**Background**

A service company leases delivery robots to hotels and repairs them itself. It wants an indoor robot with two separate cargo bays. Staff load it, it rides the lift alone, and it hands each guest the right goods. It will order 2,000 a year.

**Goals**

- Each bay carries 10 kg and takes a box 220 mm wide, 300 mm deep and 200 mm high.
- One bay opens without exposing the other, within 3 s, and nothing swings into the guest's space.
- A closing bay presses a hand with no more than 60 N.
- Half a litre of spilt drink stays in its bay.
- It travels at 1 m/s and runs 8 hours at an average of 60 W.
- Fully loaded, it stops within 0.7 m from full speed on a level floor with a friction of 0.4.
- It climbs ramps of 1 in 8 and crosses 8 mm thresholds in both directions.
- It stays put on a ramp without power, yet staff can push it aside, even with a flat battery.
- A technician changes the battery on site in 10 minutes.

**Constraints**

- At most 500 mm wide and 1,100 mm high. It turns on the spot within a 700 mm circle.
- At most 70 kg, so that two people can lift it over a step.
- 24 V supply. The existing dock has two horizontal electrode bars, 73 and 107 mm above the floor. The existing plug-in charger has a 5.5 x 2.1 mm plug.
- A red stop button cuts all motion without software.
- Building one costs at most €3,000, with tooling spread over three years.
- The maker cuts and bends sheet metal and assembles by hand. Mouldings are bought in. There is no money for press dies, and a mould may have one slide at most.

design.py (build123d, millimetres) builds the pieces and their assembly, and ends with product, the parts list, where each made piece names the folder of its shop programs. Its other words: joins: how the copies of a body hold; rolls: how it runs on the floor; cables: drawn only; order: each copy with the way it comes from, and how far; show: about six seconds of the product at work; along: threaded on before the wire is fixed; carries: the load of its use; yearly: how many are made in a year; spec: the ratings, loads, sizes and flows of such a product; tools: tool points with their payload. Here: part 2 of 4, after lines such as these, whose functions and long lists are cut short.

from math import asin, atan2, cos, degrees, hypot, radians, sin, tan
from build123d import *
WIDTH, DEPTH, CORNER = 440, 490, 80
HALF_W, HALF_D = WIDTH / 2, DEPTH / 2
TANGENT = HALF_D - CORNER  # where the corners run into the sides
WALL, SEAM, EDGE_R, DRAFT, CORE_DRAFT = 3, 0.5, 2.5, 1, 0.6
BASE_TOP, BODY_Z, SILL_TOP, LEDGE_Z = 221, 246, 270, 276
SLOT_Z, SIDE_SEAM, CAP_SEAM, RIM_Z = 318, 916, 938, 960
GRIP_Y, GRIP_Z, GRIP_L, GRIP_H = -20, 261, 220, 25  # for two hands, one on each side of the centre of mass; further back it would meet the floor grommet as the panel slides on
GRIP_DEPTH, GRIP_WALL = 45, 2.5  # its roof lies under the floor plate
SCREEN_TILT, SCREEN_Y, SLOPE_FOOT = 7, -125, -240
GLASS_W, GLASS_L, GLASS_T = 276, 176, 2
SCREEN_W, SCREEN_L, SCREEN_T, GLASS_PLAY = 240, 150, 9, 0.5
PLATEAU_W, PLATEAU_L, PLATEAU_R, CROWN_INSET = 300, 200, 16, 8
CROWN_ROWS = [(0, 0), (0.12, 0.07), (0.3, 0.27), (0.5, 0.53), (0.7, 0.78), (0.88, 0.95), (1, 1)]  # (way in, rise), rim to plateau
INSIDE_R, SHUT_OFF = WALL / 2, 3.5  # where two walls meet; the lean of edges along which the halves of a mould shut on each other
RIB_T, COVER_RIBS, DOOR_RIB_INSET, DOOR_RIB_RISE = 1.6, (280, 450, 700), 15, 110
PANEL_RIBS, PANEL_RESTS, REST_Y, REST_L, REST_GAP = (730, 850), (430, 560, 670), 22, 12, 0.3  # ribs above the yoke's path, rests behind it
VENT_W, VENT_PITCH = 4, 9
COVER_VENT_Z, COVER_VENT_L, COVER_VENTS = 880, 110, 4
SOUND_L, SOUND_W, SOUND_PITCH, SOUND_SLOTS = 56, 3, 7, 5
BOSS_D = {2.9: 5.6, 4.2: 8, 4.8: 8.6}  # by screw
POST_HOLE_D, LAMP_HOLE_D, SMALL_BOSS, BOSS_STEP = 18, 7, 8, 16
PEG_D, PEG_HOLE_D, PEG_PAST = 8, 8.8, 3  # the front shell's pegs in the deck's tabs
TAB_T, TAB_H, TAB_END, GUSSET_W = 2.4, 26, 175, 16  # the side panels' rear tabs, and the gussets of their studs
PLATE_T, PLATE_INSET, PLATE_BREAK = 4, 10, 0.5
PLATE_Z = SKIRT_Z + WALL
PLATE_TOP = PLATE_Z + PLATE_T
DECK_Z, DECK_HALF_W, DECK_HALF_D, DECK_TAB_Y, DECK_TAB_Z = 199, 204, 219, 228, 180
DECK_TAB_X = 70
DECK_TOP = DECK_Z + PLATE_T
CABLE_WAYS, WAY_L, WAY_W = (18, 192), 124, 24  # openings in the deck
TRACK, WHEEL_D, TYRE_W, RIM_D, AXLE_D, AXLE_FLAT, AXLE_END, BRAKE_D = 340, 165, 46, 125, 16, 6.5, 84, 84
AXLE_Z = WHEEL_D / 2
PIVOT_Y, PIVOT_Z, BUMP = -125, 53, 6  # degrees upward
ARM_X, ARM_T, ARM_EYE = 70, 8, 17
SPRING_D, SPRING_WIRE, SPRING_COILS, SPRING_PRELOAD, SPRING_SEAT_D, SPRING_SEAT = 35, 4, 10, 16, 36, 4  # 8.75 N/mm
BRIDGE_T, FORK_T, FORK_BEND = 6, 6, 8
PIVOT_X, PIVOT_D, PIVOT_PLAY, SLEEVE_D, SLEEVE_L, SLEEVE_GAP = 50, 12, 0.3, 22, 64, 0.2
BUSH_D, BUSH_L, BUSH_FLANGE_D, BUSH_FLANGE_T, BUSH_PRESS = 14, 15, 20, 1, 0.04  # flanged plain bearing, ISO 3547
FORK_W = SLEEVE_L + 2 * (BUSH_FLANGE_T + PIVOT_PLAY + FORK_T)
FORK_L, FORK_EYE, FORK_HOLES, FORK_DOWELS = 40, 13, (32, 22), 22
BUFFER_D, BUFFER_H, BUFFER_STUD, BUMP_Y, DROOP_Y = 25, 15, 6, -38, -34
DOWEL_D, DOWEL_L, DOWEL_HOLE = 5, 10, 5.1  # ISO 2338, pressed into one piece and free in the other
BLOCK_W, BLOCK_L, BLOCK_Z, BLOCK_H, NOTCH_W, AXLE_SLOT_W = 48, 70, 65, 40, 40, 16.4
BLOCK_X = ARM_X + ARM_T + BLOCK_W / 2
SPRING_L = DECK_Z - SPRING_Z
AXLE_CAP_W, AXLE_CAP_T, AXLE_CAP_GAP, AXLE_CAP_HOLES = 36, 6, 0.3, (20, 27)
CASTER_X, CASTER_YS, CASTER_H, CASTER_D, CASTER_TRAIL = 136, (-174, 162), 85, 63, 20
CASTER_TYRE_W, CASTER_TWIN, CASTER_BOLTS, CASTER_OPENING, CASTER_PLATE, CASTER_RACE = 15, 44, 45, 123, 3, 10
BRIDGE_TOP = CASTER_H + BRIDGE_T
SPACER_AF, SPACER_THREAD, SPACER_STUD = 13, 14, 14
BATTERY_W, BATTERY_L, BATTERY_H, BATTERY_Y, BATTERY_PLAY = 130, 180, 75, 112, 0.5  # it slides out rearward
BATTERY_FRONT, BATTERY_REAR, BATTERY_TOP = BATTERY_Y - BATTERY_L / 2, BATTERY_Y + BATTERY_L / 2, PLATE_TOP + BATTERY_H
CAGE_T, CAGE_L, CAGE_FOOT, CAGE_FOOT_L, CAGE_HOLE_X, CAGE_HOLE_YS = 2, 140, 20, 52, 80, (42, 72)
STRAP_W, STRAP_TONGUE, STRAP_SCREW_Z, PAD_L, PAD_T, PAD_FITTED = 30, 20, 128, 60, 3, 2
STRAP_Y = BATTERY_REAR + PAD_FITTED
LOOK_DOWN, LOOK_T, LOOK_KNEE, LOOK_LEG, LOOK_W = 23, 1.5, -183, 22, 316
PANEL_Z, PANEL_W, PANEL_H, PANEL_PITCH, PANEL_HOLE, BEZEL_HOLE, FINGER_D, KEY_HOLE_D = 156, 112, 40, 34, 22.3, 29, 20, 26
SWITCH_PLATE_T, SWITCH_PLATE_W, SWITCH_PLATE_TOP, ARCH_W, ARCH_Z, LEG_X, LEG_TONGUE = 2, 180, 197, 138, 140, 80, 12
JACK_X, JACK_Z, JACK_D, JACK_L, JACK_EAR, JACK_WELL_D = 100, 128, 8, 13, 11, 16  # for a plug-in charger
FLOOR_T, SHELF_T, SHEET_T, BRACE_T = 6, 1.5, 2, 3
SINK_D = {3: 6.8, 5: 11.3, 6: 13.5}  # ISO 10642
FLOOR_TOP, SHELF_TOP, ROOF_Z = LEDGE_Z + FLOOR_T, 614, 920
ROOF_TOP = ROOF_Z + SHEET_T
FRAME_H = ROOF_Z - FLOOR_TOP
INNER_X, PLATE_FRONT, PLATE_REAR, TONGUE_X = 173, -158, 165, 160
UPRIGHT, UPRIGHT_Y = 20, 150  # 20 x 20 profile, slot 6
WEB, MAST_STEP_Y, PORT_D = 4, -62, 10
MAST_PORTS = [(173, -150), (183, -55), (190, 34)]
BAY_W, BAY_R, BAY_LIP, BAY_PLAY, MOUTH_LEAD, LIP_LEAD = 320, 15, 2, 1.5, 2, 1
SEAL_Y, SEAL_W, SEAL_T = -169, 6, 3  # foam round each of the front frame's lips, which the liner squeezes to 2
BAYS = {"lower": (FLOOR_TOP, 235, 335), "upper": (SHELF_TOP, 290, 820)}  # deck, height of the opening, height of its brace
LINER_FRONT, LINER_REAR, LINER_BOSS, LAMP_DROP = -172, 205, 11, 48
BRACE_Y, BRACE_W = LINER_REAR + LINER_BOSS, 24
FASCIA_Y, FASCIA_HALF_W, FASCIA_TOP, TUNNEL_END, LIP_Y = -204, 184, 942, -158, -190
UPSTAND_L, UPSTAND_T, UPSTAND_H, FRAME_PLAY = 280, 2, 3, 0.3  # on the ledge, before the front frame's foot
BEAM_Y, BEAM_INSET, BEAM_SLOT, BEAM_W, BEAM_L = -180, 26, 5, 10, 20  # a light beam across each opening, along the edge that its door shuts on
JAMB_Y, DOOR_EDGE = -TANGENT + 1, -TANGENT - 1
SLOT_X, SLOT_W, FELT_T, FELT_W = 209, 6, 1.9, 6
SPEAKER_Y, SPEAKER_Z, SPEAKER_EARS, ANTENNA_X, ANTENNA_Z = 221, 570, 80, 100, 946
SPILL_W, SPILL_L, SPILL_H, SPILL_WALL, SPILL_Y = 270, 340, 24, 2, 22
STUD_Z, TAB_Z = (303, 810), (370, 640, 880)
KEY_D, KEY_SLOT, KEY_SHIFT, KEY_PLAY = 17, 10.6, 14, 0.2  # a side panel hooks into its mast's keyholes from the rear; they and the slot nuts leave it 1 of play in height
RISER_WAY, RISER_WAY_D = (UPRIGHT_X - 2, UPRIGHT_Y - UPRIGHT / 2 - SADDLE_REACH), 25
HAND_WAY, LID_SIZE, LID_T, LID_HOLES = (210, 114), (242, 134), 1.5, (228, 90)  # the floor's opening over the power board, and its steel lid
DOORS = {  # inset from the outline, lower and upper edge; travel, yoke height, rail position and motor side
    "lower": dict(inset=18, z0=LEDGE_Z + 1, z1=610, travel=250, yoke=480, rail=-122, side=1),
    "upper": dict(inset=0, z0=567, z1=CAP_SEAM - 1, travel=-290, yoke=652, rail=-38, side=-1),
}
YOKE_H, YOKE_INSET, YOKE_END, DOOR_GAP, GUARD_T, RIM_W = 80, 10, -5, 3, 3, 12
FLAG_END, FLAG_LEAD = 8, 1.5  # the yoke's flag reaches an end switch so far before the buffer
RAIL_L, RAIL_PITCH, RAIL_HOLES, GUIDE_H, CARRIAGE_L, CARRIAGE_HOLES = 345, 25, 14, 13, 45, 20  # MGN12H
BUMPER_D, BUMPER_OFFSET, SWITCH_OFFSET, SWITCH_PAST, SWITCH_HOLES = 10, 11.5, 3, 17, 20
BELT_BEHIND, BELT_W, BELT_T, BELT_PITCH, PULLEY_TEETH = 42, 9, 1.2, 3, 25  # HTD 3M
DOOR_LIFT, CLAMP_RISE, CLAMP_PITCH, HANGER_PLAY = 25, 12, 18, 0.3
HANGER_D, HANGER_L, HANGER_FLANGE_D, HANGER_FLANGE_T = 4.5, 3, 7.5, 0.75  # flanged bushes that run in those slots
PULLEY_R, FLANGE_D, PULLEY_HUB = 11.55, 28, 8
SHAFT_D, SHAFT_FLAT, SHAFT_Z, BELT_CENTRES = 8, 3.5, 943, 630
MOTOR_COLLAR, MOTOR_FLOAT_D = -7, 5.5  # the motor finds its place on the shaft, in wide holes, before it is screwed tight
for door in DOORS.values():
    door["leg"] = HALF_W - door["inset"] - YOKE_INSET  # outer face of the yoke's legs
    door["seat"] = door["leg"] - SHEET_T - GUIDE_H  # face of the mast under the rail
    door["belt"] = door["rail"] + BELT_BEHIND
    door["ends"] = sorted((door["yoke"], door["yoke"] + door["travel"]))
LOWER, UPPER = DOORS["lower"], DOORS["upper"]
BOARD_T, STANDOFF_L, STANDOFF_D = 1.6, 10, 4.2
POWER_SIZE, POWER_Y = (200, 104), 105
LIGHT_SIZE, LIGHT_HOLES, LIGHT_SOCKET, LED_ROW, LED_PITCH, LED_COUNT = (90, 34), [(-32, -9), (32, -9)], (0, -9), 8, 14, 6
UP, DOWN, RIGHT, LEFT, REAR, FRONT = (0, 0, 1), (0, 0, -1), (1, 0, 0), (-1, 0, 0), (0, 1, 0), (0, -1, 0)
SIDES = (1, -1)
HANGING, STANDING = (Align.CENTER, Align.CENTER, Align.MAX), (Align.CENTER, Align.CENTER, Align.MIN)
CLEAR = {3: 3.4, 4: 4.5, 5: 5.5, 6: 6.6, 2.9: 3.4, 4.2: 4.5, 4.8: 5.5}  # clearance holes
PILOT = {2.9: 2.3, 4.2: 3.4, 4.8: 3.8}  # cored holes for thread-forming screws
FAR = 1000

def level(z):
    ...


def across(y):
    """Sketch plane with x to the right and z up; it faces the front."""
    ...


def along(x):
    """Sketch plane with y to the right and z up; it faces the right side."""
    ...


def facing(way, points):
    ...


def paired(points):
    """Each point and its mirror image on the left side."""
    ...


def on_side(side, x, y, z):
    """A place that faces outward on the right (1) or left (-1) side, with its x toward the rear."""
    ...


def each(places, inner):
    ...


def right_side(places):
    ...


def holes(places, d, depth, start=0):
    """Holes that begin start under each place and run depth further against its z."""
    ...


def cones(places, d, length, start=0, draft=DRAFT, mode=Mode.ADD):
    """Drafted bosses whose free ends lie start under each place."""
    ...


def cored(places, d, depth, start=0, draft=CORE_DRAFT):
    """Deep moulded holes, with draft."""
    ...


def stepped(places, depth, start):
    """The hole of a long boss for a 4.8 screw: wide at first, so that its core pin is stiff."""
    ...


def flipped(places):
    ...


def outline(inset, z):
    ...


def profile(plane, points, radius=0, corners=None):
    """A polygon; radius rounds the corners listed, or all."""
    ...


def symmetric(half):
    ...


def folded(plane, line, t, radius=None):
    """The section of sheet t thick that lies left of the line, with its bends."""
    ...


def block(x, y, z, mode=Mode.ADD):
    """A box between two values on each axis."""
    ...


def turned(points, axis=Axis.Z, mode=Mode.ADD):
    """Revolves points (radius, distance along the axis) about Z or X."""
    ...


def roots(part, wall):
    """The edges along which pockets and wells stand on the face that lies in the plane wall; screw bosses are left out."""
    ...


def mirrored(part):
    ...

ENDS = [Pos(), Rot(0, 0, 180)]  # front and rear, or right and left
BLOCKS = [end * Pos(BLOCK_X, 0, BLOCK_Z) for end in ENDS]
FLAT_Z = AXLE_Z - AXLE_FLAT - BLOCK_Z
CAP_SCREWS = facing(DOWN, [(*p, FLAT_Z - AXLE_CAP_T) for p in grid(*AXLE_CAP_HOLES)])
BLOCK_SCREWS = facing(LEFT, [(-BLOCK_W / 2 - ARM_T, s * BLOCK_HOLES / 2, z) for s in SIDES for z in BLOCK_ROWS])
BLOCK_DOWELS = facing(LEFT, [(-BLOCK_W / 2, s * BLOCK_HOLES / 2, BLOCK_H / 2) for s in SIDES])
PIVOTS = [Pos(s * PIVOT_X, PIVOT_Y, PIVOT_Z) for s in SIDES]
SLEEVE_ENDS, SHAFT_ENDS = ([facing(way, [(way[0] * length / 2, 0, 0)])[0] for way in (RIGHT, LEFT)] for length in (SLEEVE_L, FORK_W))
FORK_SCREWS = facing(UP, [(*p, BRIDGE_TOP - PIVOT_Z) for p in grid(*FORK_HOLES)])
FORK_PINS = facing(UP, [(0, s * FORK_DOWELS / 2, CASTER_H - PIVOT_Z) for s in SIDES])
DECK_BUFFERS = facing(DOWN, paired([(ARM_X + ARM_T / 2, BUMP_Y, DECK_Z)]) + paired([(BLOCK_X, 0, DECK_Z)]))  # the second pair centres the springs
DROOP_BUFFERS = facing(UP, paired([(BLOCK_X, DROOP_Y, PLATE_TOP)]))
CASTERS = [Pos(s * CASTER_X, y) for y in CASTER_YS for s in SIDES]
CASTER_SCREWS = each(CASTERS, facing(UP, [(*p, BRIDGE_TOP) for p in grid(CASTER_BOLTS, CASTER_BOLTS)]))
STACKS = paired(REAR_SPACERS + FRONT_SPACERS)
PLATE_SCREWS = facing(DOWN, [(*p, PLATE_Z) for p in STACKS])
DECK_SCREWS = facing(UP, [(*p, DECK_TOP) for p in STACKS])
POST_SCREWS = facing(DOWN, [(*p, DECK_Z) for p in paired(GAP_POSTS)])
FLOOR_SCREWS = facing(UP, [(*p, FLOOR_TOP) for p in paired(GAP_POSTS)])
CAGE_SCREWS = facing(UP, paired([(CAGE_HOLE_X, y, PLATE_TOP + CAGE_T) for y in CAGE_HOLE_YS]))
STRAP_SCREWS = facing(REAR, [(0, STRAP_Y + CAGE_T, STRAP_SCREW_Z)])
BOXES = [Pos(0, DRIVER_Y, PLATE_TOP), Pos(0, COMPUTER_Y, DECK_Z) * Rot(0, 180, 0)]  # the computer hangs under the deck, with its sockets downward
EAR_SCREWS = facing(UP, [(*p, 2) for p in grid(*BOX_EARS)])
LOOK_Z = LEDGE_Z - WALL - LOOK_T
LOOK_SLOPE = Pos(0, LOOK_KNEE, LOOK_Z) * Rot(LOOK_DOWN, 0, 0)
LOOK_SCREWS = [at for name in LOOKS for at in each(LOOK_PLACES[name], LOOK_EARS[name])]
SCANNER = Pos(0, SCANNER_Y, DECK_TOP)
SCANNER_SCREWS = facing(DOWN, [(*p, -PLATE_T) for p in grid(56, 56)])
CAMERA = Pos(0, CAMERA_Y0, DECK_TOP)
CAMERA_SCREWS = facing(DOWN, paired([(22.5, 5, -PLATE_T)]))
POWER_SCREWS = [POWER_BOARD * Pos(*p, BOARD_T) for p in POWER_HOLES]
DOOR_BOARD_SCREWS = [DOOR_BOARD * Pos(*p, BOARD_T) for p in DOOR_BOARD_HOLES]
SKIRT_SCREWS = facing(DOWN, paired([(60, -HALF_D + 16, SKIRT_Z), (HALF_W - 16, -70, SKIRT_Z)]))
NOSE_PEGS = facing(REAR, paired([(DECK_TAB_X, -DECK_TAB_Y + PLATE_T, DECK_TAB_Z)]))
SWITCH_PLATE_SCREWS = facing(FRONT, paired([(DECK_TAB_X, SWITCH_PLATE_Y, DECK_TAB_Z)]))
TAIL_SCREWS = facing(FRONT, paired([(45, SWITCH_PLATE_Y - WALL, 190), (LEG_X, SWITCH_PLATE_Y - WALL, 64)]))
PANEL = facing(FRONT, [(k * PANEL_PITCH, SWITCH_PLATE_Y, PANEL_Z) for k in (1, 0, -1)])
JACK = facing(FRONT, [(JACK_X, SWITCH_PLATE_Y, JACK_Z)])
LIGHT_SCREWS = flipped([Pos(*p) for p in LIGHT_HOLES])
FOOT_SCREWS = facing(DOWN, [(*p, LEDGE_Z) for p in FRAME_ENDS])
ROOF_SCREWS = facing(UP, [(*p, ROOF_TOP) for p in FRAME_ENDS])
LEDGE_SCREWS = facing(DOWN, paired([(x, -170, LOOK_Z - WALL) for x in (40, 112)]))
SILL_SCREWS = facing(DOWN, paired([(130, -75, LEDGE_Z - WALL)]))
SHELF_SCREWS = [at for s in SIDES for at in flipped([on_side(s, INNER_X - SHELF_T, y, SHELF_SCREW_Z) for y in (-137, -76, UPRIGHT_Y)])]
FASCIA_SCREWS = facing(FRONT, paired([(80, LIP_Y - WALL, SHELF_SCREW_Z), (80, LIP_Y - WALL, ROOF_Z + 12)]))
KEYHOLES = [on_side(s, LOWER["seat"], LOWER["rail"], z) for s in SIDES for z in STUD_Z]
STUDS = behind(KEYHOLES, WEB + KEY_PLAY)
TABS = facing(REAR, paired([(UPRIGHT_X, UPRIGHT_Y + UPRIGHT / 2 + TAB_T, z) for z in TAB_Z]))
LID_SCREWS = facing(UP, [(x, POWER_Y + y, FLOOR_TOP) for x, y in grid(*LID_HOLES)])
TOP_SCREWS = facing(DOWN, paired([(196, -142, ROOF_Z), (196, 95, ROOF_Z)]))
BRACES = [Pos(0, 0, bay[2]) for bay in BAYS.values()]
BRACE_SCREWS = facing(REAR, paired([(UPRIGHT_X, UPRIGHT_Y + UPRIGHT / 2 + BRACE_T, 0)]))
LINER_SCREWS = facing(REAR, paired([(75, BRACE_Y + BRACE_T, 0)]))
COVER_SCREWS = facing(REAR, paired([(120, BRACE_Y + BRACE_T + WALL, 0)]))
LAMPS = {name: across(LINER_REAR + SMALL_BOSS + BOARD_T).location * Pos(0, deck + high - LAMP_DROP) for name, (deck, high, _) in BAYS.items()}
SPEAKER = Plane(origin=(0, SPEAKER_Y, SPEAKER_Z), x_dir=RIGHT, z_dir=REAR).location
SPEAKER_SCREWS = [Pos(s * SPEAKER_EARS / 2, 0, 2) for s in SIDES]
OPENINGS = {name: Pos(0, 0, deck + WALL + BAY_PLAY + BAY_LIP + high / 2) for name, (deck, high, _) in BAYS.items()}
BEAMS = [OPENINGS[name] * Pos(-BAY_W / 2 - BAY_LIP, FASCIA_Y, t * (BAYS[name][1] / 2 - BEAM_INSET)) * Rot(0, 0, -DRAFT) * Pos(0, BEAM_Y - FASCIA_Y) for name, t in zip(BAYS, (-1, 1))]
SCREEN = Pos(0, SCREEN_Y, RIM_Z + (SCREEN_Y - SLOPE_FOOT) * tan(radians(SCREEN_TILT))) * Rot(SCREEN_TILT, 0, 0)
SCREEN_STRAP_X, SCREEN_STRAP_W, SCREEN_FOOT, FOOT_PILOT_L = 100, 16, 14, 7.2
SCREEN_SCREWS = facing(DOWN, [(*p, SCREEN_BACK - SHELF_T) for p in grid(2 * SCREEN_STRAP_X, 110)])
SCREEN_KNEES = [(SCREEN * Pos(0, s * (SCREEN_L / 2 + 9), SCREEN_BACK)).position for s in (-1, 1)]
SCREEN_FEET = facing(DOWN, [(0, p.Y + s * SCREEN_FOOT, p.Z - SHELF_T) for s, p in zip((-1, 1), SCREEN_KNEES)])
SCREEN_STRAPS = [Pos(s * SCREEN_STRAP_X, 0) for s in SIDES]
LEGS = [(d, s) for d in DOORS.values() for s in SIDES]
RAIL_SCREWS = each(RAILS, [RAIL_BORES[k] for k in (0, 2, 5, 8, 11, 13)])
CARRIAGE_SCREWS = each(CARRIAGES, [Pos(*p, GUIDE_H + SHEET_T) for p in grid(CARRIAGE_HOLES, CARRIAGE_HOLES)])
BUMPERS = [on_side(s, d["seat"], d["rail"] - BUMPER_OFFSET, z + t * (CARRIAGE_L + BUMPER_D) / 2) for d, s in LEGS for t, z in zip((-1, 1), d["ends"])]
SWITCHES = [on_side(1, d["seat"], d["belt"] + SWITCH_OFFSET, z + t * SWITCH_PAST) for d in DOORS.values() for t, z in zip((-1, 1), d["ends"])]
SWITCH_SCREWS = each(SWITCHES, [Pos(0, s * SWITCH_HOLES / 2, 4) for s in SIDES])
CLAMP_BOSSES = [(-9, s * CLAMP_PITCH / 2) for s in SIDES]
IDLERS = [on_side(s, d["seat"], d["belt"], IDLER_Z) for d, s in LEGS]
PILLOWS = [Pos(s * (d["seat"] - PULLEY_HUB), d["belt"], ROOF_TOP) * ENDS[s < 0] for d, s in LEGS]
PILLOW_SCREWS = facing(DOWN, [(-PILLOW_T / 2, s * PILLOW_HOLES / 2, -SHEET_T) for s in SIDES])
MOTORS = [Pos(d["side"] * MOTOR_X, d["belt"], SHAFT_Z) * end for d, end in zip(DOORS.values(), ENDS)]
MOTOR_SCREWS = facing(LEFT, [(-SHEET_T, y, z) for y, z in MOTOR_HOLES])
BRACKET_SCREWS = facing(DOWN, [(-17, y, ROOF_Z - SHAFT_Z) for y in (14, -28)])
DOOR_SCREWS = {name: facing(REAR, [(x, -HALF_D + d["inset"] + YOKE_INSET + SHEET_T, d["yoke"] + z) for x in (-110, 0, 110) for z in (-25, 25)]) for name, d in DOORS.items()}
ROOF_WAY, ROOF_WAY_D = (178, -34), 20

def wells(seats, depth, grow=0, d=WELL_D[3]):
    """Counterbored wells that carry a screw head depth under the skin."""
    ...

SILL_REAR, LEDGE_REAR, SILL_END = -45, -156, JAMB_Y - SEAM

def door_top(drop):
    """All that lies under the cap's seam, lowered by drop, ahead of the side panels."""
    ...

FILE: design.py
def grip(grow=0):
    """A finger pocket, or with grow the wall round it."""
    with BuildPart() as pocket:
        with BuildSketch(along(HALF_W)):
            with Locations((GRIP_Y, GRIP_Z)):
                SlotOverall(GRIP_L + 2 * grow, GRIP_H + 2 * grow)
        extrude(amount=-GRIP_DEPTH - grow, taper=DRAFT)
        fillet(pocket.edges().group_by(Axis.X)[0], 3 + grow)
        if grow:
            split(bisect_by=along(HALF_W - WALL / 3), keep=Keep.BOTTOM)
    return pocket.part


def drafted_rib(plane, points, root):
    """A rib in a level plane on a side panel; it thins toward its tip."""
    inside, z = HALF_W - WALL, plane.origin.Z
    tip = root / 2 - (inside - TAB_END) * tan(radians(CORE_DRAFT))
    with BuildPart() as rib:
        extrude(profile(plane, points), amount=root, both=True)
        extrude(profile(across(0), [(inside, z - root / 2), (inside, z + root / 2), (TAB_END, z + tip), (TAB_END, z - tip)]), amount=HALF_D, both=True, mode=Mode.INTERSECT)
    return rib.part


def panel_tab(at):
    """Lies on the back of the upright; its notch is open toward the middle, for the mould."""
    inside, face = HALF_W - WALL, at.Y - TAB_T
    lean, edge = (inside - TAB_END) * tan(radians(CORE_DRAFT)), INNER_X + UPRIGHT + 1
    with BuildPart() as tab:
        add(drafted_rib(level(at.Z), [(inside, face - lean), (edge, face), (TAB_END, face), (TAB_END, at.Y), (edge, at.Y), (inside, at.Y + lean)], TAB_H))
        with BuildSketch(across(at.Y)):
            with Locations((TAB_END, at.Z)):
                SlotCenterToCenter(2 * (at.X - TAB_END + 1), CLEAR[4])
        extrude(amount=TAB_T, mode=Mode.SUBTRACT)
        for s in SIDES:
            add(drafted_rib(level(at.Z + s * (TAB_H / 2 - 3)), [(inside, face - 30), (inside, face), (edge, face + 0.5)], RIB_T))
    return tab.part


def make_right_panel():
    inside = HALF_W - WALL
    with BuildPart() as panel:
        block((inside, HALF_W), (JAMB_Y, TANGENT + SEAM), (BODY_Z - WALL, SIDE_SEAM - SEAM))
        fillet(panel.edges().filter_by(Axis.Z).group_by(Axis.X)[-1], 1)
        add(grip(GRIP_WALL))
        fillet(roots(panel, along(inside)), INSIDE_R)
        add(grip(), mode=Mode.SUBTRACT)
        split(bisect_by=level(BODY_Z), keep=Keep.TOP)
        for x, z0, z1 in ((SLOT_X + SLOT_W / 2, SLOT_Z, SIDE_SEAM - SEAM), (SLOT_X - SLOT_W / 2 + 0.3, LEDGE_Z + SEAM, SLOT_Z)):
            lean = (inside - x) * tan(radians(DRAFT))
            extrude(profile(level(z0), [(inside, JAMB_Y), (inside, JAMB_Y + WALL), (x, JAMB_Y + WALL - lean), (x, JAMB_Y + lean)]), amount=z1 - z0)
        fillet(panel.edges().filter_by(Axis.Z).sort_by_distance((inside, JAMB_Y + WALL, SLOT_Z))[0], INSIDE_R)
        rear, rest = TANGENT - 5, UPPER["seat"] + REST_GAP
        rests = [(inside, REST_Y), (rest, REST_Y + 1), (rest, REST_Y + REST_L), (inside - WALL, REST_Y + 3 * REST_L), (inside - WALL, rear - 1), (inside, rear)]
        for z in PANEL_RIBS:
            block((inside - WALL, inside), (JAMB_Y + 14, rear), (z - RIB_T / 2, z + RIB_T / 2))  # ribs
        for z in PANEL_RESTS:
            add(drafted_rib(level(z), rests, RIB_T))
        studs = right_side(STUDS)  # the end of each runs in a keyhole, and its gussets bear on the mast
        reach = inside - studs[0].position.X
        cones(studs, BOSS_D[4.8], reach, draft=CORE_DRAFT)
        for z in STUD_Z:
            with BuildSketch(along(LOWER["seat"])):
                with Locations((LOWER["rail"], z)):
                    Rectangle(RIB_T - 0.4, GUSSET_W)
            extrude(amount=inside - LOWER["seat"], taper=-CORE_DRAFT)
        stepped(studs, reach, 0)
        for at in right_side(TABS):
            add(panel_tab(at.position))
    return panel.part


def make_left_panel():
    return mirrored(make_right_panel())


COVER_DEPTH = HALF_D - BRACE_Y - BRACE_T - WALL


def make_rear_cover():
    seats = each(BRACES, COVER_SCREWS)
    with BuildPart() as cover:
        extrude(outline(0, BODY_Z), amount=SIDE_SEAM - SEAM - BODY_Z)
        extrude(outline(WALL, BODY_Z), amount=FAR, mode=Mode.SUBTRACT)
        split(bisect_by=across(-DOOR_EDGE), keep=Keep.BOTTOM)
        add(wells(seats, COVER_DEPTH, WALL))
        add(wells(seats, COVER_DEPTH), mode=Mode.SUBTRACT)
        holes(seats, CLEAR[3], WALL)
        with BuildSketch(across(HALF_D)):
            with Locations((0, SPEAKER_Z)):
                with GridLocations(0, SOUND_PITCH, 1, SOUND_SLOTS):
                    SlotOverall(SOUND_L, SOUND_W)
            with Locations((0, COVER_VENT_Z)):
                with GridLocations(0, VENT_PITCH, 1, COVER_VENTS):
                    SlotOverall(COVER_VENT_L, VENT_W)
        extrude(amount=WALL, mode=Mode.SUBTRACT)
        with BuildSketch(across(HALF_D - WALL)):
            with Locations(*[(0, z) for z in COVER_RIBS]):
                Rectangle(WIDTH - 2 * CORNER, RIB_T)
        extrude(amount=WALL)
    return cover.part


def cap_body(inset):
    """The cap as one solid, inset from its skin: a drafted rim, and a crown that rises to the tilted screen."""
    rim_w, rim_l, rim_r = WIDTH - 2 * CROWN_INSET, DEPTH - 2 * CROWN_INSET, CORNER - CROWN_INSET
    with BuildPart() as body:
        extrude(outline(inset, SIDE_SEAM), amount=RIM_Z - SIDE_SEAM - inset, taper=DRAFT)
        fillet(body.edges().group_by(Axis.Z)[-1], INSIDE_R if inset else WALL)
        for way, rise in CROWN_ROWS:
            y, slope = way * SCREEN_Y, rise * SCREEN_TILT
            with BuildSketch(Plane(Pos(0, y, RIM_Z - inset + (y - SLOPE_FOOT) * tan(radians(slope))) * Rot(slope, 0, 0))):
                RectangleRounded(*[a + way * (b - a) for a, b in ((rim_w, PLATEAU_W), (rim_l, PLATEAU_L), (rim_r, PLATEAU_R))])
        loft()
    return body.part


def screen_pocket(width, length, top, depth):
    with BuildPart() as pocket:
        with BuildSketch(Plane(SCREEN * Pos(0, 0, top - depth))):
            RectangleRounded(width, length, 6)
        extrude(amount=depth, taper=-SCREEN_TILT - 2)
    return pocket.part


def make_cap():
    feet = each(SCREEN_STRAPS, SCREEN_FEET)
    with BuildPart() as bosses:
        cones(TOP_SCREWS, BOSS_D[4.8], 60, SHEET_T, CORE_DRAFT)
        stepped(TOP_SCREWS, 60, SHEET_T)
        cones(feet, BOSS_D[2.9], 20, SHELF_T)
        cored(feet, PILOT[2.9] + 0.1, 20, SHELF_T)
    with BuildPart() as room:
        add(cap_body(WALL))
        add(screen_pocket(GLASS_W + 5, GLASS_L + 5, 0, GLASS_T + 2.4), mode=Mode.SUBTRACT)
        add(bosses.part, mode=Mode.SUBTRACT)
    with BuildPart() as cap:
        add(cap_body(0))
        add([room.part, door_top(0)], mode=Mode.SUBTRACT)
        cored(feet, PILOT[2.9] + 0.1, FOOT_PILOT_L, SHELF_T)
        add(screen_pocket(GLASS_W + 2 * GLASS_PLAY, GLASS_L + 2 * GLASS_PLAY, 1, GLASS_T + 1), mode=Mode.SUBTRACT)
        add(screen_pocket(SCREEN_W + 2, SCREEN_L + 2, 1, 8), mode=Mode.SUBTRACT)
    return cap.part


def fascia_body(inset):
    x, y, r = FASCIA_HALF_W - inset, FASCIA_Y + inset, JAMB_Y - FASCIA_Y - inset
    with BuildPart() as body:
        extrude(profile(level(LEDGE_Z + FRAME_PLAY), symmetric([(x, y), (x, JAMB_Y + WALL)]), r, (0, 3)), amount=FASCIA_TOP - LEDGE_Z - FRAME_PLAY)
    return body.part


def tunnels(grow, openings=OPENINGS):
    """The two bay openings through the front frame, which taper toward the liners."""
    with BuildPart() as ways:
        with BuildSketch(across(FASCIA_Y)):
            for name, at in openings.items():
                with Locations((0, at.position.Z)):
                    RectangleRounded(BAY_W + 2 * grow, BAYS[name][1] + 2 * grow, BAY_R + grow)
        for face in ways.pending_faces[:]:
            extrude(-face, amount=TUNNEL_END - FASCIA_Y, taper=DRAFT)
    return ways.part


def behind_face(part):
    """What lies within the front frame's outline, or behind it."""
    with BuildPart() as kept:
        extrude(fascia_body(WALL / 2).faces().sort_by(Axis.Z)[0], amount=-FAR)
        block((-FASCIA_HALF_W, FASCIA_HALF_W), (JAMB_Y, 0), (0, FAR))
        add(part, mode=Mode.INTERSECT)
    return kept.part


FASCIA_DEPTH = LIP_Y - WALL - FASCIA_Y
NOTCH_Y = BEAM_Y - BEAM_SLOT / 2


def beam_notch(at):
    """A notch in the lip is the beam's window."""
    x, _, z = at.position
    side = [(y, BEAM_SLOT / 2 + (y - NOTCH_Y) * tan(radians(SHUT_OFF))) for y in (NOTCH_Y, TUNNEL_END)]
    with BuildPart() as notch:
        extrude(profile(along(x), [(y, z + s * w) for s in SIDES for y, w in side[::s]]), amount=2 * BAY_LIP, both=True)
    return notch.part


def make_front_frame():
    with BuildPart() as lips:
        add(tunnels(BAY_LIP))
        chamfer(lips.edges().group_by(Axis.Y)[-1], LIP_LEAD)
    with BuildPart() as frame:
        add(fascia_body(0))
        jamb = SLOT_X - SLOT_W / 2
        block((-jamb, jamb), (JAMB_Y, JAMB_Y + WALL), (LEDGE_Z + FRAME_PLAY, SIDE_SEAM))
        fillet([frame.edges().filter_by(Axis.Z).sort_by_distance((s * FASCIA_HALF_W, JAMB_Y, SHELF_TOP))[0] for s in SIDES], INSIDE_R)
        add(fascia_body(WALL), mode=Mode.SUBTRACT)
        add(wells(FASCIA_SCREWS, FASCIA_DEPTH, WALL))
        fillet(roots(frame, across(FASCIA_Y + WALL)), INSIDE_R)
        add(behind_face(lips.part))
        fillet(frame.edges(Select.NEW), BAY_LIP / 2)
        add([tunnels(0), wells(FASCIA_SCREWS, FASCIA_DEPTH)], mode=Mode.SUBTRACT)
        holes(FASCIA_SCREWS, CLEAR[3], WALL)
        with BuildSketch(across(JAMB_Y + WALL)):
            with Locations(*paired([(LOWER["leg"] - SHEET_T / 2, sum(LOWER["ends"]) / 2)])):
                SlotOverall(LOWER["travel"] + YOKE_H + 12, SLOT_W, rotation=90)
        extrude(amount=WALL, mode=Mode.SUBTRACT)
        add([beam_notch(at) for at in BEAMS], mode=Mode.SUBTRACT)
    return frame.part


def liner_section(name, inset, y):
    """A bay's tub, inset from its outside: its floor is level, so the ceiling takes twice the draft."""
    deck, high, _ = BAYS[name]
    rim, lean = WALL + BAY_PLAY + BAY_LIP - inset, (y - LINER_FRONT) * tan(radians(DRAFT))
    with BuildSketch(across(y)) as section:
        with Locations((0, deck + inset + high / 2 + rim - lean)):
            RectangleRounded(BAY_W + 2 * (rim - lean), high + 2 * (rim - lean), BAY_R + rim)
    return section.sketch


def liner_body(name, inset):
    with BuildPart() as body:
        loft([liner_section(name, inset, y) for y in (LINER_FRONT - (inset > 0), LINER_REAR - inset)], ruled=True)
        fillet(body.edges().group_by(Axis.Y)[-1], 8 - inset)
    return body.part


def liner_mouth(name, inset):
    """A lead-in at 45 degrees, which finds the front frame's lip."""
    with BuildPart() as funnel:
        loft([liner_section(name, inset - MOUTH_LEAD + y, LINER_FRONT + y) for y in (-1, MOUTH_LEAD + 1)], ruled=True)
    return funnel.part


def liner_sprue(name):
    deck, high, _ = BAYS[name]
    return Pos(0, LINER_REAR + 12, deck + high / 2) * Rot(-90 - DRAFT, 0, 0)


def liner(name):
    seats, lamp = each([Pos(0, 0, BAYS[name][2])], LINER_SCREWS), each([LAMPS[name]], LIGHT_SCREWS)
    with BuildPart() as tub:
        add(liner_body(name, 0))
        cones([liner_sprue(name)], 4.4, 13)
        add([liner_body(name, WALL), liner_mouth(name, WALL)], mode=Mode.SUBTRACT)
        cones(seats, BOSS_D[4.2], LINER_BOSS, BRACE_T, 2 * DRAFT)
        holes(seats, PILOT[4.2], LINER_BOSS + 0.5, BRACE_T)
        cones(lamp, BOSS_D[2.9], SMALL_BOSS, BOARD_T, 2 * DRAFT)
        holes(lamp, PILOT[2.9], SMALL_BOSS + 0.5, BOARD_T)
        holes(flipped([LAMPS[name] * Pos((k - (LED_COUNT - 1) / 2) * LED_PITCH, LED_ROW) for k in range(LED_COUNT)]), LAMP_HOLE_D, 15)
    return tub.part


def make_lower_liner():
    return liner("lower")


def make_upper_liner():
    return liner("upper")


def tray_body(inset):
    with BuildPart() as body:
        with BuildSketch(level(inset)):
            RectangleRounded(SPILL_W - 1.4 * inset, SPILL_L - 1.4 * inset, 24 - 0.7 * inset)
        extrude(amount=SPILL_H, taper=-20)
        fillet(body.edges().group_by(Axis.Z)[0], 5 - inset)
    return body.part


def make_spill_tray():
    with BuildPart() as tray:
        add(tray_body(0))
        add(tray_body(SPILL_WALL), mode=Mode.SUBTRACT)
    return tray.part


def seal(name):
    """A strip of foam, stuck round the front frame's lip."""
    with BuildPart() as ring:
        add(tunnels(BAY_LIP + SEAL_T, {name: OPENINGS[name]}))
        block((-WIDTH, WIDTH), (SEAL_Y, SEAL_Y + SEAL_W), (0, FAR), Mode.INTERSECT)
        add(tunnels(BAY_LIP, {name: OPENINGS[name]}), mode=Mode.SUBTRACT)
    return ring.part


def make_lower_seal():
    return seal("lower")


def make_upper_seal():
    return seal("upper")


def make_belt_clamp():
    """A plate on the yoke with two jaws; the ribs of one stand between the belt's teeth. x = 0 is the belt's toothed face."""
    deep = GUIDE_H - SHEET_T - 1.5
    with BuildPart() as clamp:
        with BuildSketch(level(-SHEET_T)):
            with Locations((-4, 0)):
                RectangleRounded(20, 30, 2)
        extrude(amount=SHEET_T)
        with BuildSketch(Plane(origin=(0, 0, -SHEET_T), x_dir=RIGHT, z_dir=DOWN)):
            with Locations((-BELT_T - 1.25, 0), (2.55, 0)):
                Rectangle(2.5, 26)
            with Locations((0.7, 0)):
                with GridLocations(0, BELT_PITCH, 1, 8):
                    Rectangle(1.4, 1.1)
        extrude(amount=deep, taper=CORE_DRAFT)
        cones(facing(DOWN, [(*p, -SHEET_T - 7) for p in CLAMP_BOSSES]), BOSS_D[2.9], 7)
        holes([Pos(*p) for p in CLAMP_BOSSES], PILOT[2.9], GUIDE_H)
    return clamp.part


# ================================================================ sheet metal
BRIDGE_OUTLINE = [(200, 96), (200, 165), (165, 200), (100, 220), (75, 220), (75, 90)]  # its front edge clears the tyre
BEAM_OUTLINE = [(46, -156), (46, -217), (172, -208), (202, -135), (202, -103)]  # the right half
DECK_R, DECK_NOTCH, DECK_TAB_W = 60, (54, 48), 24
FLANGE_H, FLOOR_HALF_W, FLOOR_EAR_X, FLOOR_FRONT, ROOF_HALF_W = 22, 200, 214, -180, 205
SHELF_FLANGE_FRONT, SHELF_LIP_W, ROOF_LIP_W, LIP_ROOT = -144, 280, 200, LIP_Y + 8
OPENING_PLAY, STRAP_SLOT, CAGE_STOP_W = 2, 6, 60
BRACKET_Y, BRACKET_W, BRACKET_FOOT, BRACKET_TOP, BRACKET_BORE = 21, 56, 25, 17, 21
ARM_RIM, ARM_NOTCH_W, ARM_HORN_W, ARM_PLAY = 3, 20, 20, 3

def bottom_plate_blank():
    r, front = CASTER_OPENING / 2, CASTER_YS[0]
    with BuildPart() as plate:
        extrude(outline(PLATE_INSET, PLATE_Z), amount=PLATE_T)
        with BuildSketch(level(PLATE_Z)):
            with Locations(*CASTERS):
                Circle(r)
            for s in SIDES:  # the front corners are left open
                add(profile(Plane.XY, [(s * x, y) for x, y in ((CASTER_X - r, -HALF_D), (HALF_W, -HALF_D), (HALF_W, front + 25), (CASTER_X, front), (CASTER_X - r, front))]))
            with Locations(*paired([(ARM_X + ARM_EYE - ARM_PLAY, PIVOT_Y)])):  # under each arm's eye
                RectangleRounded(2 * ARM_EYE, 2 * (ARM_EYE + 2 * ARM_PLAY), 4)
            with Locations(*paired([(LEG_X, DECK_TAB_Y + SWITCH_PLATE_T / 2)])):
                RectangleRounded(LEG_TONGUE + 2 * OPENING_PLAY, PLATE_T, 1)
            with Locations(*paired([(TRACK / 2, 0)])):  # a wheel with its brake and axle comes out downward
                RectangleRounded(TYRE_W + 8, WHEEL_D + 5, 4)
            for x, length in ((BLOCK_X + BLOCK_W / 2, BRAKE_D), (BLOCK_X - AXLE_CAP_W / 2, NOTCH_W)):
                with Locations(*paired([((x + TRACK / 2) / 2, 0)])):
                    RectangleRounded(TRACK / 2 - x + 2 * OPENING_PLAY, length + 2 * OPENING_PLAY, 4)
            with Locations((0, STRAP_Y + CAGE_T - STRAP_SLOT / 2)):
                RectangleRounded(STRAP_TONGUE + 2 * OPENING_PLAY, STRAP_SLOT, 1)
        extrude(amount=PLATE_T, mode=Mode.SUBTRACT)
        holes(PLATE_SCREWS, CLEAR[6], PLATE_T)
        holes(SKIRT_SCREWS + CAGE_SCREWS + each(BOXES[:1], EAR_SCREWS), 4, 10)
        holes(DROOP_BUFFERS, 6, PLATE_T)
    return plate.part


def make_bottom_plate():
    """The underside lies open to the hand, so the edges of its outline and openings are broken."""
    with BuildPart() as plate:
        add(bottom_plate_blank())
        underside = plate.faces().sort_by(Axis.Z)[0]
        chamfer(underside.wires().filter_by(lambda w: w.bounding_box().size.X > LEG_TONGUE).edges(), PLATE_BREAK)
    return plate.part


def caster_plate(points):
    with BuildPart() as plate:
        extrude(profile(level(CASTER_H), points, 8), amount=BRIDGE_T)
        holes(CASTER_SCREWS + [Pos(*p, BRIDGE_TOP) for p in STACKS], CLEAR[6], BRIDGE_T)
    return plate.part


def make_caster_bridge():
    """The right one; the left one is the same plate, turned over."""
    return caster_plate(BRIDGE_OUTLINE)


def make_caster_beam():
    """Carries both front casters and the forks of both arms."""
    with BuildPart() as beam:
        add(caster_plate(symmetric(BEAM_OUTLINE)))
        holes(each(PIVOTS, FORK_SCREWS), CLEAR[6], BRIDGE_T)
        holes(each(PIVOTS, FORK_PINS), DOWEL_HOLE, BRIDGE_T, -BRIDGE_T)
    return beam.part


def make_right_arm():
    """Its horn meets the upper buffer flat, and its notch lets the wheel's leads out downward."""
    horn = [Vector(0, BUMP_Y + s * ARM_HORN_W / 2, DECK_Z - BUFFER_H) - Vector(0, PIVOT_Y, PIVOT_Z) for s in SIDES]
    horn = [(PIVOT_Y + p.Y, PIVOT_Z + p.Z) for p in (p.rotate(Axis.X, -BUMP) for p in horn)]
    nose, end, low, high, notch = PIVOT_Y - ARM_EYE, BLOCK_L / 2 + ARM_RIM, BLOCK_Z - ARM_RIM, BLOCK_Z + BLOCK_H + ARM_RIM, ARM_NOTCH_W / 2
    under = [(nose, PIVOT_Z - ARM_EYE), (PIVOT_Y + 15, PIVOT_Z - ARM_EYE), (PIVOT_Y + 35, PIVOT_Z - 3), (-end, low)]
    seat = [(-notch, low), (-notch, AXLE_Z + notch), (notch, AXLE_Z + notch), (notch, low), (end, low), (end, high), (-notch, high + notch)]
    over = [(horn[1][0] - 12, high + notch), (PIVOT_Y + 40, CASTER_H), (PIVOT_Y + 22, PIVOT_Z + ARM_EYE + 3), (nose, PIVOT_Z + ARM_EYE)]
    with BuildPart() as arm:
        extrude(profile(along(ARM_X), under + seat + horn + over, 5), amount=ARM_T)
        with Locations(*each(BLOCKS[:1], BLOCK_SCREWS)):
            CounterSinkHole(CLEAR[6] / 2, SINK_D[6] / 2, ARM_T, 90)
        holes(each(BLOCKS, BLOCK_DOWELS), DOWEL_HOLE, ARM_T, -ARM_T)
        holes(facing(LEFT, [(ARM_X, PIVOT_Y, PIVOT_Z)]), SLEEVE_D + SLEEVE_GAP, ARM_T)
    return arm.part


def make_left_arm():
    return mirrored(make_right_arm())


def make_pivot_fork():
    """Its origin is on the pivot's axis; both eyes are reamed in line after bending."""
    x, top = FORK_W / 2, CASTER_H - PIVOT_Z
    root = top - FORK_T - 2 * FORK_BEND
    with BuildPart() as fork:
        extrude(folded(across(0), symmetric([(x, -FORK_EYE), (x, top)]), FORK_T, FORK_BEND), amount=FORK_L / 2, both=True)
        extrude(profile(along(0), symmetric([(FORK_EYE, -FORK_EYE), (FORK_L / 2, root), (FORK_L / 2, top)]), 10, (0, 1, 4, 5)), amount=FORK_W, both=True, mode=Mode.INTERSECT)
        with Locations(*SHAFT_ENDS):
            CounterSinkHole(PIVOT_D / 2, PIVOT_D / 2 + BREAK, FORK_T, 90)  # H7
        holes(FORK_SCREWS, 6, FORK_T, BRIDGE_T)
        holes(FORK_PINS, DOWEL_D, FORK_T)
    return fork.part


def make_switch_plate():
    side, arch, ear = SWITCH_PLATE_W / 2, ARCH_W / 2, JACK_X + JACK_EAR
    half = [(side, SWITCH_PLATE_TOP), (side, JACK_Z + JACK_EAR), (ear, JACK_Z + JACK_EAR), (ear, JACK_Z - JACK_EAR), (side, JACK_Z - JACK_EAR), (side, PLATE_TOP), (arch, PLATE_TOP), (arch, ARCH_Z)]
    with BuildPart() as plate:
        with BuildSketch(across(-DECK_TAB_Y)):
            add(profile(Plane.XY, symmetric(half), 2))
            with Locations(*paired([(LEG_X, PLATE_TOP)])):
                RectangleRounded(LEG_TONGUE, 2 * PLATE_T - 1, 1)  # they stand in the bottom plate
        extrude(amount=SWITCH_PLATE_T)
        holes(PANEL, PANEL_HOLE, SWITCH_PLATE_T)  # IEC 60947-5-1, 22 mm
        holes(JACK, JACK_D + 0.3, SWITCH_PLATE_T)
        holes(SWITCH_PLATE_SCREWS, CLEAR[4], SWITCH_PLATE_T)
        holes(TAIL_SCREWS, 3, SWITCH_PLATE_T, WALL)
    return plate.part


def make_deck():
    with BuildPart() as deck:
        with BuildSketch(level(DECK_Z)):
            RectangleRounded(2 * DECK_HALF_W, 2 * DECK_HALF_D, DECK_R)
            with Locations((0, -DECK_HALF_D)):
                RectangleRounded(*DECK_NOTCH, 6, mode=Mode.SUBTRACT)
            with Locations(*[(0, y) for y in CABLE_WAYS]):
                SlotOverall(WAY_L, WAY_W, mode=Mode.SUBTRACT)
        extrude(amount=PLATE_T)
        line = [(-DECK_HALF_D, DECK_TOP), (-DECK_TAB_Y, DECK_TOP), (-DECK_TAB_Y, DECK_TAB_Z - 9)]
        for end in ENDS:
            for s in SIDES:
                extrude(end * folded(along(s * DECK_TAB_X), line, PLATE_T), amount=DECK_TAB_W / 2, both=True)
        holes(DECK_SCREWS + POST_SCREWS, CLEAR[6], PLATE_T)
        holes(DECK_BUFFERS, 6, PLATE_T)
        holes(each(BOXES[1:], EAR_SCREWS), 4, 10)
        holes(each([SCANNER], SCANNER_SCREWS) + each([CAMERA], CAMERA_SCREWS), CLEAR[3], PLATE_T)
        holes(POWER_SCREWS, STANDOFF_D, 20)
        holes(NOSE_PEGS, PEG_HOLE_D, PLATE_T)
        holes(each(ENDS[1:], SWITCH_PLATE_SCREWS), 4, PLATE_T, SWITCH_PLATE_T)
    return deck.part


def make_axle_cap():
    with BuildPart() as cap:
        with BuildSketch(level(FLAT_Z - AXLE_CAP_T)):
            RectangleRounded(AXLE_CAP_W, NOTCH_W - 1, 3)
        extrude(amount=AXLE_CAP_T)
        holes(CAP_SCREWS, CLEAR[5], AXLE_CAP_T)
    return cap.part


def make_battery_cage():
    """A tunnel over the pack, with a stop at its front and a tab for the strap at its rear."""
    x, top, front = BATTERY_W / 2 + BATTERY_PLAY, BATTERY_TOP + BATTERY_PLAY, BATTERY_FRONT + 2 * CAGE_T
    with BuildPart() as cage:
        extrude(folded(across(front + CAGE_L), symmetric([(-x - CAGE_T - CAGE_FOOT, PLATE_TOP), (-x, PLATE_TOP), (-x, top)]), CAGE_T), amount=CAGE_L)
        for s in SIDES:  # the feet end before the rear casters
            block((s * x, s * (x + CAGE_T + CAGE_FOOT)), (front + CAGE_FOOT_L, front + CAGE_L), (PLATE_TOP, PLATE_TOP + 4 * CAGE_T), Mode.SUBTRACT)
        extrude(folded(along(0), [(BATTERY_FRONT, top - FLANGE_H), (BATTERY_FRONT, top), (front, top)], CAGE_T), amount=CAGE_STOP_W / 2, both=True)
        extrude(folded(along(0), [(front + CAGE_L, top), (STRAP_Y, top), (STRAP_Y, STRAP_SCREW_Z + 6)], CAGE_T), amount=STRAP_W / 2, both=True)
        holes(CAGE_SCREWS, CLEAR[4], CAGE_T)
        holes(STRAP_SCREWS, 4, CAGE_T, CAGE_T)
    return cage.part


def make_battery_strap():
    """Its tongue stands in the bottom plate, and one screw draws its pad against the pack."""
    half = [(STRAP_TONGUE / 2, PLATE_Z), (STRAP_TONGUE / 2, PLATE_TOP), (STRAP_W / 2, PLATE_TOP), (STRAP_W / 2, STRAP_SCREW_Z + 6)]
    with BuildPart() as strap:
        extrude(profile(across(STRAP_Y + CAGE_T), symmetric(half), 2, (0, 3, 4, 7)), amount=CAGE_T)
        holes(STRAP_SCREWS, CLEAR[4], CAGE_T)
    return strap.part


def make_sensor_bracket():
    tip = (LOOK_SLOPE * Pos(0, -LOOK_LEG)).position
    with BuildPart() as bracket:
        extrude(folded(along(0), [(tip.Y, tip.Z), (LOOK_KNEE, LOOK_Z), (LEDGE_REAR - 4, LOOK_Z)], LOOK_T), amount=LOOK_W / 2, both=True)
        holes(LEDGE_SCREWS, CLEAR[4], LOOK_T, WALL)
        holes(LOOK_SCREWS, 3, LOOK_T, 2)
    return bracket.part


def make_floor_plate():
    front, rear = GRIP_Y - GRIP_L / 2, GRIP_Y + GRIP_L / 2
    ear = [(FLOOR_HALF_W, front - 10), (FLOOR_EAR_X, front), (FLOOR_EAR_X, rear), (FLOOR_HALF_W, rear + 10)]  # takes the lift from a grip's roof
    half = [(TONGUE_X, FLOOR_FRONT), (TONGUE_X, PLATE_FRONT), (FLOOR_HALF_W, PLATE_FRONT), *ear, (FLOOR_HALF_W, PLATE_REAR), (TONGUE_X, PLATE_REAR), (TONGUE_X, LINER_REAR)]
    with BuildPart() as plate:
        extrude(profile(level(LEDGE_Z), symmetric(half), 4), amount=FLOOR_T)
        with BuildSketch(level(LEDGE_Z)):
            with Locations((0, POWER_Y)):
                RectangleRounded(*HAND_WAY, 8)  # to the power board's plugs and screws
            with Locations(RISER_WAY):
                Circle(RISER_WAY_D / 2)
        extrude(amount=FLOOR_T, mode=Mode.SUBTRACT)
        holes(LEDGE_SCREWS + SILL_SCREWS, 4, 20)
        for places, d in ((FOOT_SCREWS, 5), (FLOOR_SCREWS, 6), (LID_SCREWS, 3)):
            with Locations(*places):
                CounterSinkHole(CLEAR[d] / 2, SINK_D[d] / 2, FLOOR_T, 90)
    return plate.part


def make_floor_lid():
    """With the floor plate it makes an unbroken metal barrier between the power board and the cargo."""
    with BuildPart() as lid:
        with BuildSketch(level(LEDGE_Z - LID_T)):
            with Locations((0, POWER_Y)):
                RectangleRounded(*LID_SIZE, 8)
        extrude(amount=LID_T)
        holes(LID_SCREWS, 3, LID_T, FLOOR_T)
    return lid.part


def make_shelf():
    flat, drop = INNER_X - 10, SHELF_TOP - FLANGE_H
    with BuildPart() as shelf:
        extrude(profile(level(SHELF_TOP - SHELF_T), symmetric([(flat, LIP_ROOT), (flat, LINER_REAR)]), 4), amount=SHELF_T)
        extrude(folded(across(PLATE_REAR), [(INNER_X, drop), (INNER_X, SHELF_TOP), (-INNER_X, SHELF_TOP), (-INNER_X, drop)], SHELF_T), amount=PLATE_REAR - SHELF_FLANGE_FRONT)
        extrude(folded(along(0), [(LIP_ROOT, SHELF_TOP), (LIP_Y, SHELF_TOP), (LIP_Y, drop)], SHELF_T), amount=SHELF_LIP_W / 2, both=True)
        extrude(folded(along(0), [(SPEAKER_Y, SPEAKER_Z - FLANGE_H), (SPEAKER_Y, SHELF_TOP), (LINER_REAR, SHELF_TOP)], SHELF_T), amount=SPEAKER_EARS / 2 + 8, both=True)
        holes(SHELF_SCREWS, CLEAR[4], SHELF_T)
        holes(FASCIA_SCREWS, 3, SHELF_T, WALL)
        holes(each([SPEAKER], SPEAKER_SCREWS), 3, SHELF_T, 2)
    return shelf.part


def make_roof():
    with BuildPart() as roof:
        with BuildSketch(level(ROOF_Z)):
            add(profile(Plane.XY, symmetric([(TONGUE_X, LIP_ROOT), (TONGUE_X, PLATE_FRONT), (ROOF_HALF_W, PLATE_FRONT), (ROOF_HALF_W, PLATE_REAR)]), 4))
            for d, s in LEGS:
                with Locations((s * (d["seat"] + 20), d["belt"])):
                    RectangleRounded(40, FLANGE_D + 4, 2, mode=Mode.SUBTRACT)
            for way, across_d in ((ROOF_WAY, ROOF_WAY_D), (RISER_WAY, RISER_WAY_D)):
                with Locations(way):
                    Circle(across_d / 2, mode=Mode.SUBTRACT)
        extrude(amount=SHEET_T)
        extrude(folded(along(0), [(LIP_Y, ROOF_Z + 20), (LIP_Y, ROOF_Z), (LIP_ROOT, ROOF_Z)], SHEET_T), amount=ROOF_LIP_W / 2, both=True)
        holes(ROOF_SCREWS + TOP_SCREWS, CLEAR[5], SHEET_T)
        holes(each(PILLOWS, PILLOW_SCREWS) + each(MOTORS, BRACKET_SCREWS), CLEAR[4], SHEET_T)
        holes(FASCIA_SCREWS, 3, SHEET_T, WALL)
        holes(DOOR_BOARD_SCREWS, STANDOFF_D, 20)
    return roof.part


def make_rear_brace():
    y, x = UPRIGHT_Y + UPRIGHT / 2, INNER_X - 5
    with BuildPart() as brace:
        extrude(folded(level(0), symmetric([(-INNER_X - UPRIGHT, y), (-x, y), (-x, BRACE_Y)]), BRACE_T), amount=BRACE_W / 2, both=True)
        holes(BRACE_SCREWS + LINER_SCREWS, CLEAR[4], BRACE_T)
        holes(COVER_SCREWS, 3, BRACE_T, WALL)
    return brace.part


def yoke(name):
    d = DOORS[name]
    inset = d["inset"] + YOKE_INSET
    with BuildPart() as band:
        line = symmetric([(-d["leg"], d["belt"] + YOKE_END), (-d["leg"], inset - HALF_D)])
        extrude(folded(level(d["yoke"]), line, SHEET_T, CORNER - inset - SHEET_T), amount=YOKE_H / 2, both=True)
        flag = SWITCH_PAST + FLAG_LEAD  # only this passes the end switches, which are on the right
        block((d["leg"] - SHEET_T, d["leg"]), (d["belt"] + YOKE_END, d["belt"] + FLAG_END), (d["yoke"] - flag, d["yoke"] + flag))
        holes(DOOR_SCREWS[name] + [at for at in CARRIAGE_SCREWS if abs(abs(at.position.X) - d["leg"]) < 1], CLEAR[3], SHEET_T)
        with BuildSketch(along(0)):
            with Locations((d["belt"] - PULLEY_R + CLAMP_BOSSES[0][0], d["yoke"] + CLAMP_RISE - DOOR_LIFT / 2)):
                SlotOverall(CLAMP_PITCH + HANGER_D + DOOR_LIFT, HANGER_D + HANGER_PLAY, rotation=90)
        extrude(amount=HALF_W, both=True, mode=Mode.SUBTRACT)
    return band.part


def make_lower_yoke():
    return yoke("lower")


def make_upper_yoke():
    return yoke("upper")


def make_motor_bracket():
    foot = ROOF_TOP - SHAFT_Z
    with BuildPart() as bracket:
        extrude(folded(across(BRACKET_Y), [(-BRACKET_FOOT, foot), (0, foot), (0, BRACKET_TOP)], SHEET_T), amount=BRACKET_W)
        holes(MOTOR_SCREWS, MOTOR_FLOAT_D, SHEET_T)
        holes(BRACKET_SCREWS, CLEAR[4], SHEET_T, SHEET_T)
        holes(facing(RIGHT, [(0, 0, 0)]), BRACKET_BORE, SHEET_T)
    return bracket.part


def make_screen_strap():
    front, rear = SCREEN_KNEES
    line = [(rear.Y + SCREEN_FOOT + 6, rear.Z), (rear.Y, rear.Z), (front.Y, front.Z), (front.Y - SCREEN_FOOT - 6, front.Z)]
    with BuildPart() as strap:
        extrude(folded(along(0), line, SHELF_T), amount=SCREEN_STRAP_W / 2, both=True)
        holes(SCREEN_FEET + each([Pos(-SCREEN_STRAP_X, 0) * SCREEN], SCREEN_SCREWS), CLEAR[3], SHELF_T + 2, -1)
    return strap.part


# ================================================================ profiles, turned and milled pieces
END_THREAD, TAP_CORE_5, IDLER_SLOT = 14, 4.2, 6


def mast_section():
    low, high = LOWER["seat"], UPPER["seat"]
    front, rear = MAST_PORTS[0][1], MAST_PORTS[-1][1]
    with BuildSketch() as section:
        add(folded(Plane.XY, [(low, front), (low, MAST_STEP_Y), (high, MAST_STEP_Y), (high, rear)], WEB, 1))
        with Locations(*MAST_PORTS):
            Circle(PORT_D / 2)
            Circle(TAP_CORE_5 / 2, mode=Mode.SUBTRACT)
    return section.sketch


def mast_holes(side):
    """(places, diameter, tapped) of the holes through a mast's webs, with the places on their outer face."""
    def outside(places):
        mine = [at.position for at in places if at.position.X * side > 0]
        return [on_side(side, (LOWER if p.Y < MAST_STEP_Y else UPPER)["seat"], p.Y, p.Z) for p in mine if p.Y < UPRIGHT_Y - 1]
    return [(outside(RAIL_SCREWS + BUMPERS + SWITCH_SCREWS), 3, True), (outside(SHELF_SCREWS), 4, True), (outside(SWITCHES), 8, False),
            (outside([at * Pos(KEY_SHIFT, 0) for at in KEYHOLES]), KEY_D, False)]


def mast(side):
    with BuildPart() as plain:
        extrude(Pos(0, 0, FLOOR_TOP) * mast_section(), amount=FRAME_H, dir=UP)
        holes(facing(UP, [(*p, ROOF_Z) for p in MAST_PORTS]) + facing(DOWN, [(*p, FLOOR_TOP) for p in MAST_PORTS]), 5, END_THREAD)
        for at in right_side(IDLERS):
            with BuildSketch(Plane(at)):
                SlotCenterToCenter(IDLER_SLOT, CLEAR[5], rotation=90)  # belt tension
            extrude(amount=-WEB, mode=Mode.SUBTRACT)
        for at in right_side(KEYHOLES):
            with BuildSketch(Plane(at)):
                SlotCenterPoint((KEY_SHIFT / 2 - 1, 0), (KEY_SHIFT, 0), KEY_SLOT)
            extrude(amount=-WEB, mode=Mode.SUBTRACT)
    with BuildPart() as drilled:
        add(plain.part if side > 0 else mirrored(plain.part))
        for places, d, _ in mast_holes(side):
            if places:
                holes(places, d, WEB)
    return drilled.part


def make_right_mast():
    return mast(1)


def make_left_mast():
    return mast(-1)


def upright_section():
    slot = symmetric([(3.1, 11), (3.1, 8.2), (5.5, 8.2), (5.5, 6.7), (2.8, 4)])
    with BuildSketch() as section:
        RectangleRounded(UPRIGHT, UPRIGHT, 1)
        with PolarLocations(0, 4):
            Polygon(*slot[::-1], align=None, mode=Mode.SUBTRACT)
        Circle(TAP_CORE_5 / 2, mode=Mode.SUBTRACT)
    return section.sketch


def make_upright():
    with BuildPart() as upright:
        extrude(upright_section(), amount=FRAME_H, dir=UP)
        holes(facing(UP, [(0, 0, FRAME_H)]) + facing(DOWN, [(0, 0, 0)]), 5, END_THREAD)
    return upright.part


TAP_CORE_4, TAP_CORE_6, DRILL_PAST, BREAK = 3.3, 5, 4, 0.5
STUD_CORE, STUD_RELIEF = 4.6, 2
SHORT_L, LONG_L, POST_L = CASTER_H - PLATE_TOP, DECK_Z - BRIDGE_TOP, LEDGE_Z - DECK_TOP
SHAFT_FIT = 0.01  # g6


def tapped_ends(ends):
    """M6 in the ends of a bar."""
    holes(ends, 6, SPACER_THREAD)
    holes(ends, TAP_CORE_6, SPACER_THREAD + DRILL_PAST)
    with Locations(*[at * Pos(0, 0, -SPACER_THREAD - DRILL_PAST) for at in ends]):
        Cone(0, TAP_CORE_6 / 2, 1.5, align=HANGING, mode=Mode.SUBTRACT)


def spacer(length, stud=False):
    r = SPACER_AF / 2
    with BuildPart() as bar:
        with BuildSketch():
            RegularPolygon(r, 6, major_radius=False)
        extrude(amount=length)
        turned([(0, 0), (r - 0.3, 0), (r + 1.2, 1.5), (r + 1.2, length - 1.5), (r - 0.3, length), (0, length)], mode=Mode.INTERSECT)
        if stud:
            core = STUD_CORE / 2
            turned([(0, 0), (core, 0), (core, -STUD_RELIEF), (3, -STUD_RELIEF), (3, 3 - core - SPACER_STUD), (core, -SPACER_STUD), (0, -SPACER_STUD)])
        tapped_ends(facing(UP, [(0, 0, length)]) + facing(DOWN, [(0, 0, 0)]) * (not stud))
    return bar.part


def make_short_spacer():
    return spacer(SHORT_L)


def make_long_spacer():
    return spacer(LONG_L, stud=True)


def make_gap_post():
    return spacer(POST_L)


def make_pivot_shaft():
    with BuildPart() as shaft:
        Cylinder((PIVOT_D - 2 * SHAFT_FIT) / 2, FORK_W, rotation=(0, 90, 0))  # f7
        chamfer(shaft.edges().filter_by(GeomType.CIRCLE), BREAK)
        tapped_ends(SHAFT_ENDS)
    return shaft.part


def make_pivot_sleeve():
    with BuildPart() as tube:
        Cylinder(SLEEVE_D / 2, SLEEVE_L, rotation=(0, 90, 0))
        chamfer(tube.edges().filter_by(GeomType.CIRCLE), BREAK)
        with Locations(*SLEEVE_ENDS):
            CounterSinkHole(BUSH_D / 2, BUSH_D / 2 + BREAK, SLEEVE_L, 90)  # H7, reamed after welding
    return tube.part


def sleeve(outer, inner, length):
    with BuildPart() as tube:
        with BuildSketch():
            Circle(outer / 2)
            Circle(inner / 2, mode=Mode.SUBTRACT)
        extrude(amount=length)
    return tube.part


def make_wheel_spring():
    return sleeve(SPRING_D, SPRING_D - 2 * SPRING_WIRE, SPRING_L)


CAP_THREAD, BLOCK_THREAD, DOWEL_SEAT = 13, 16, 6
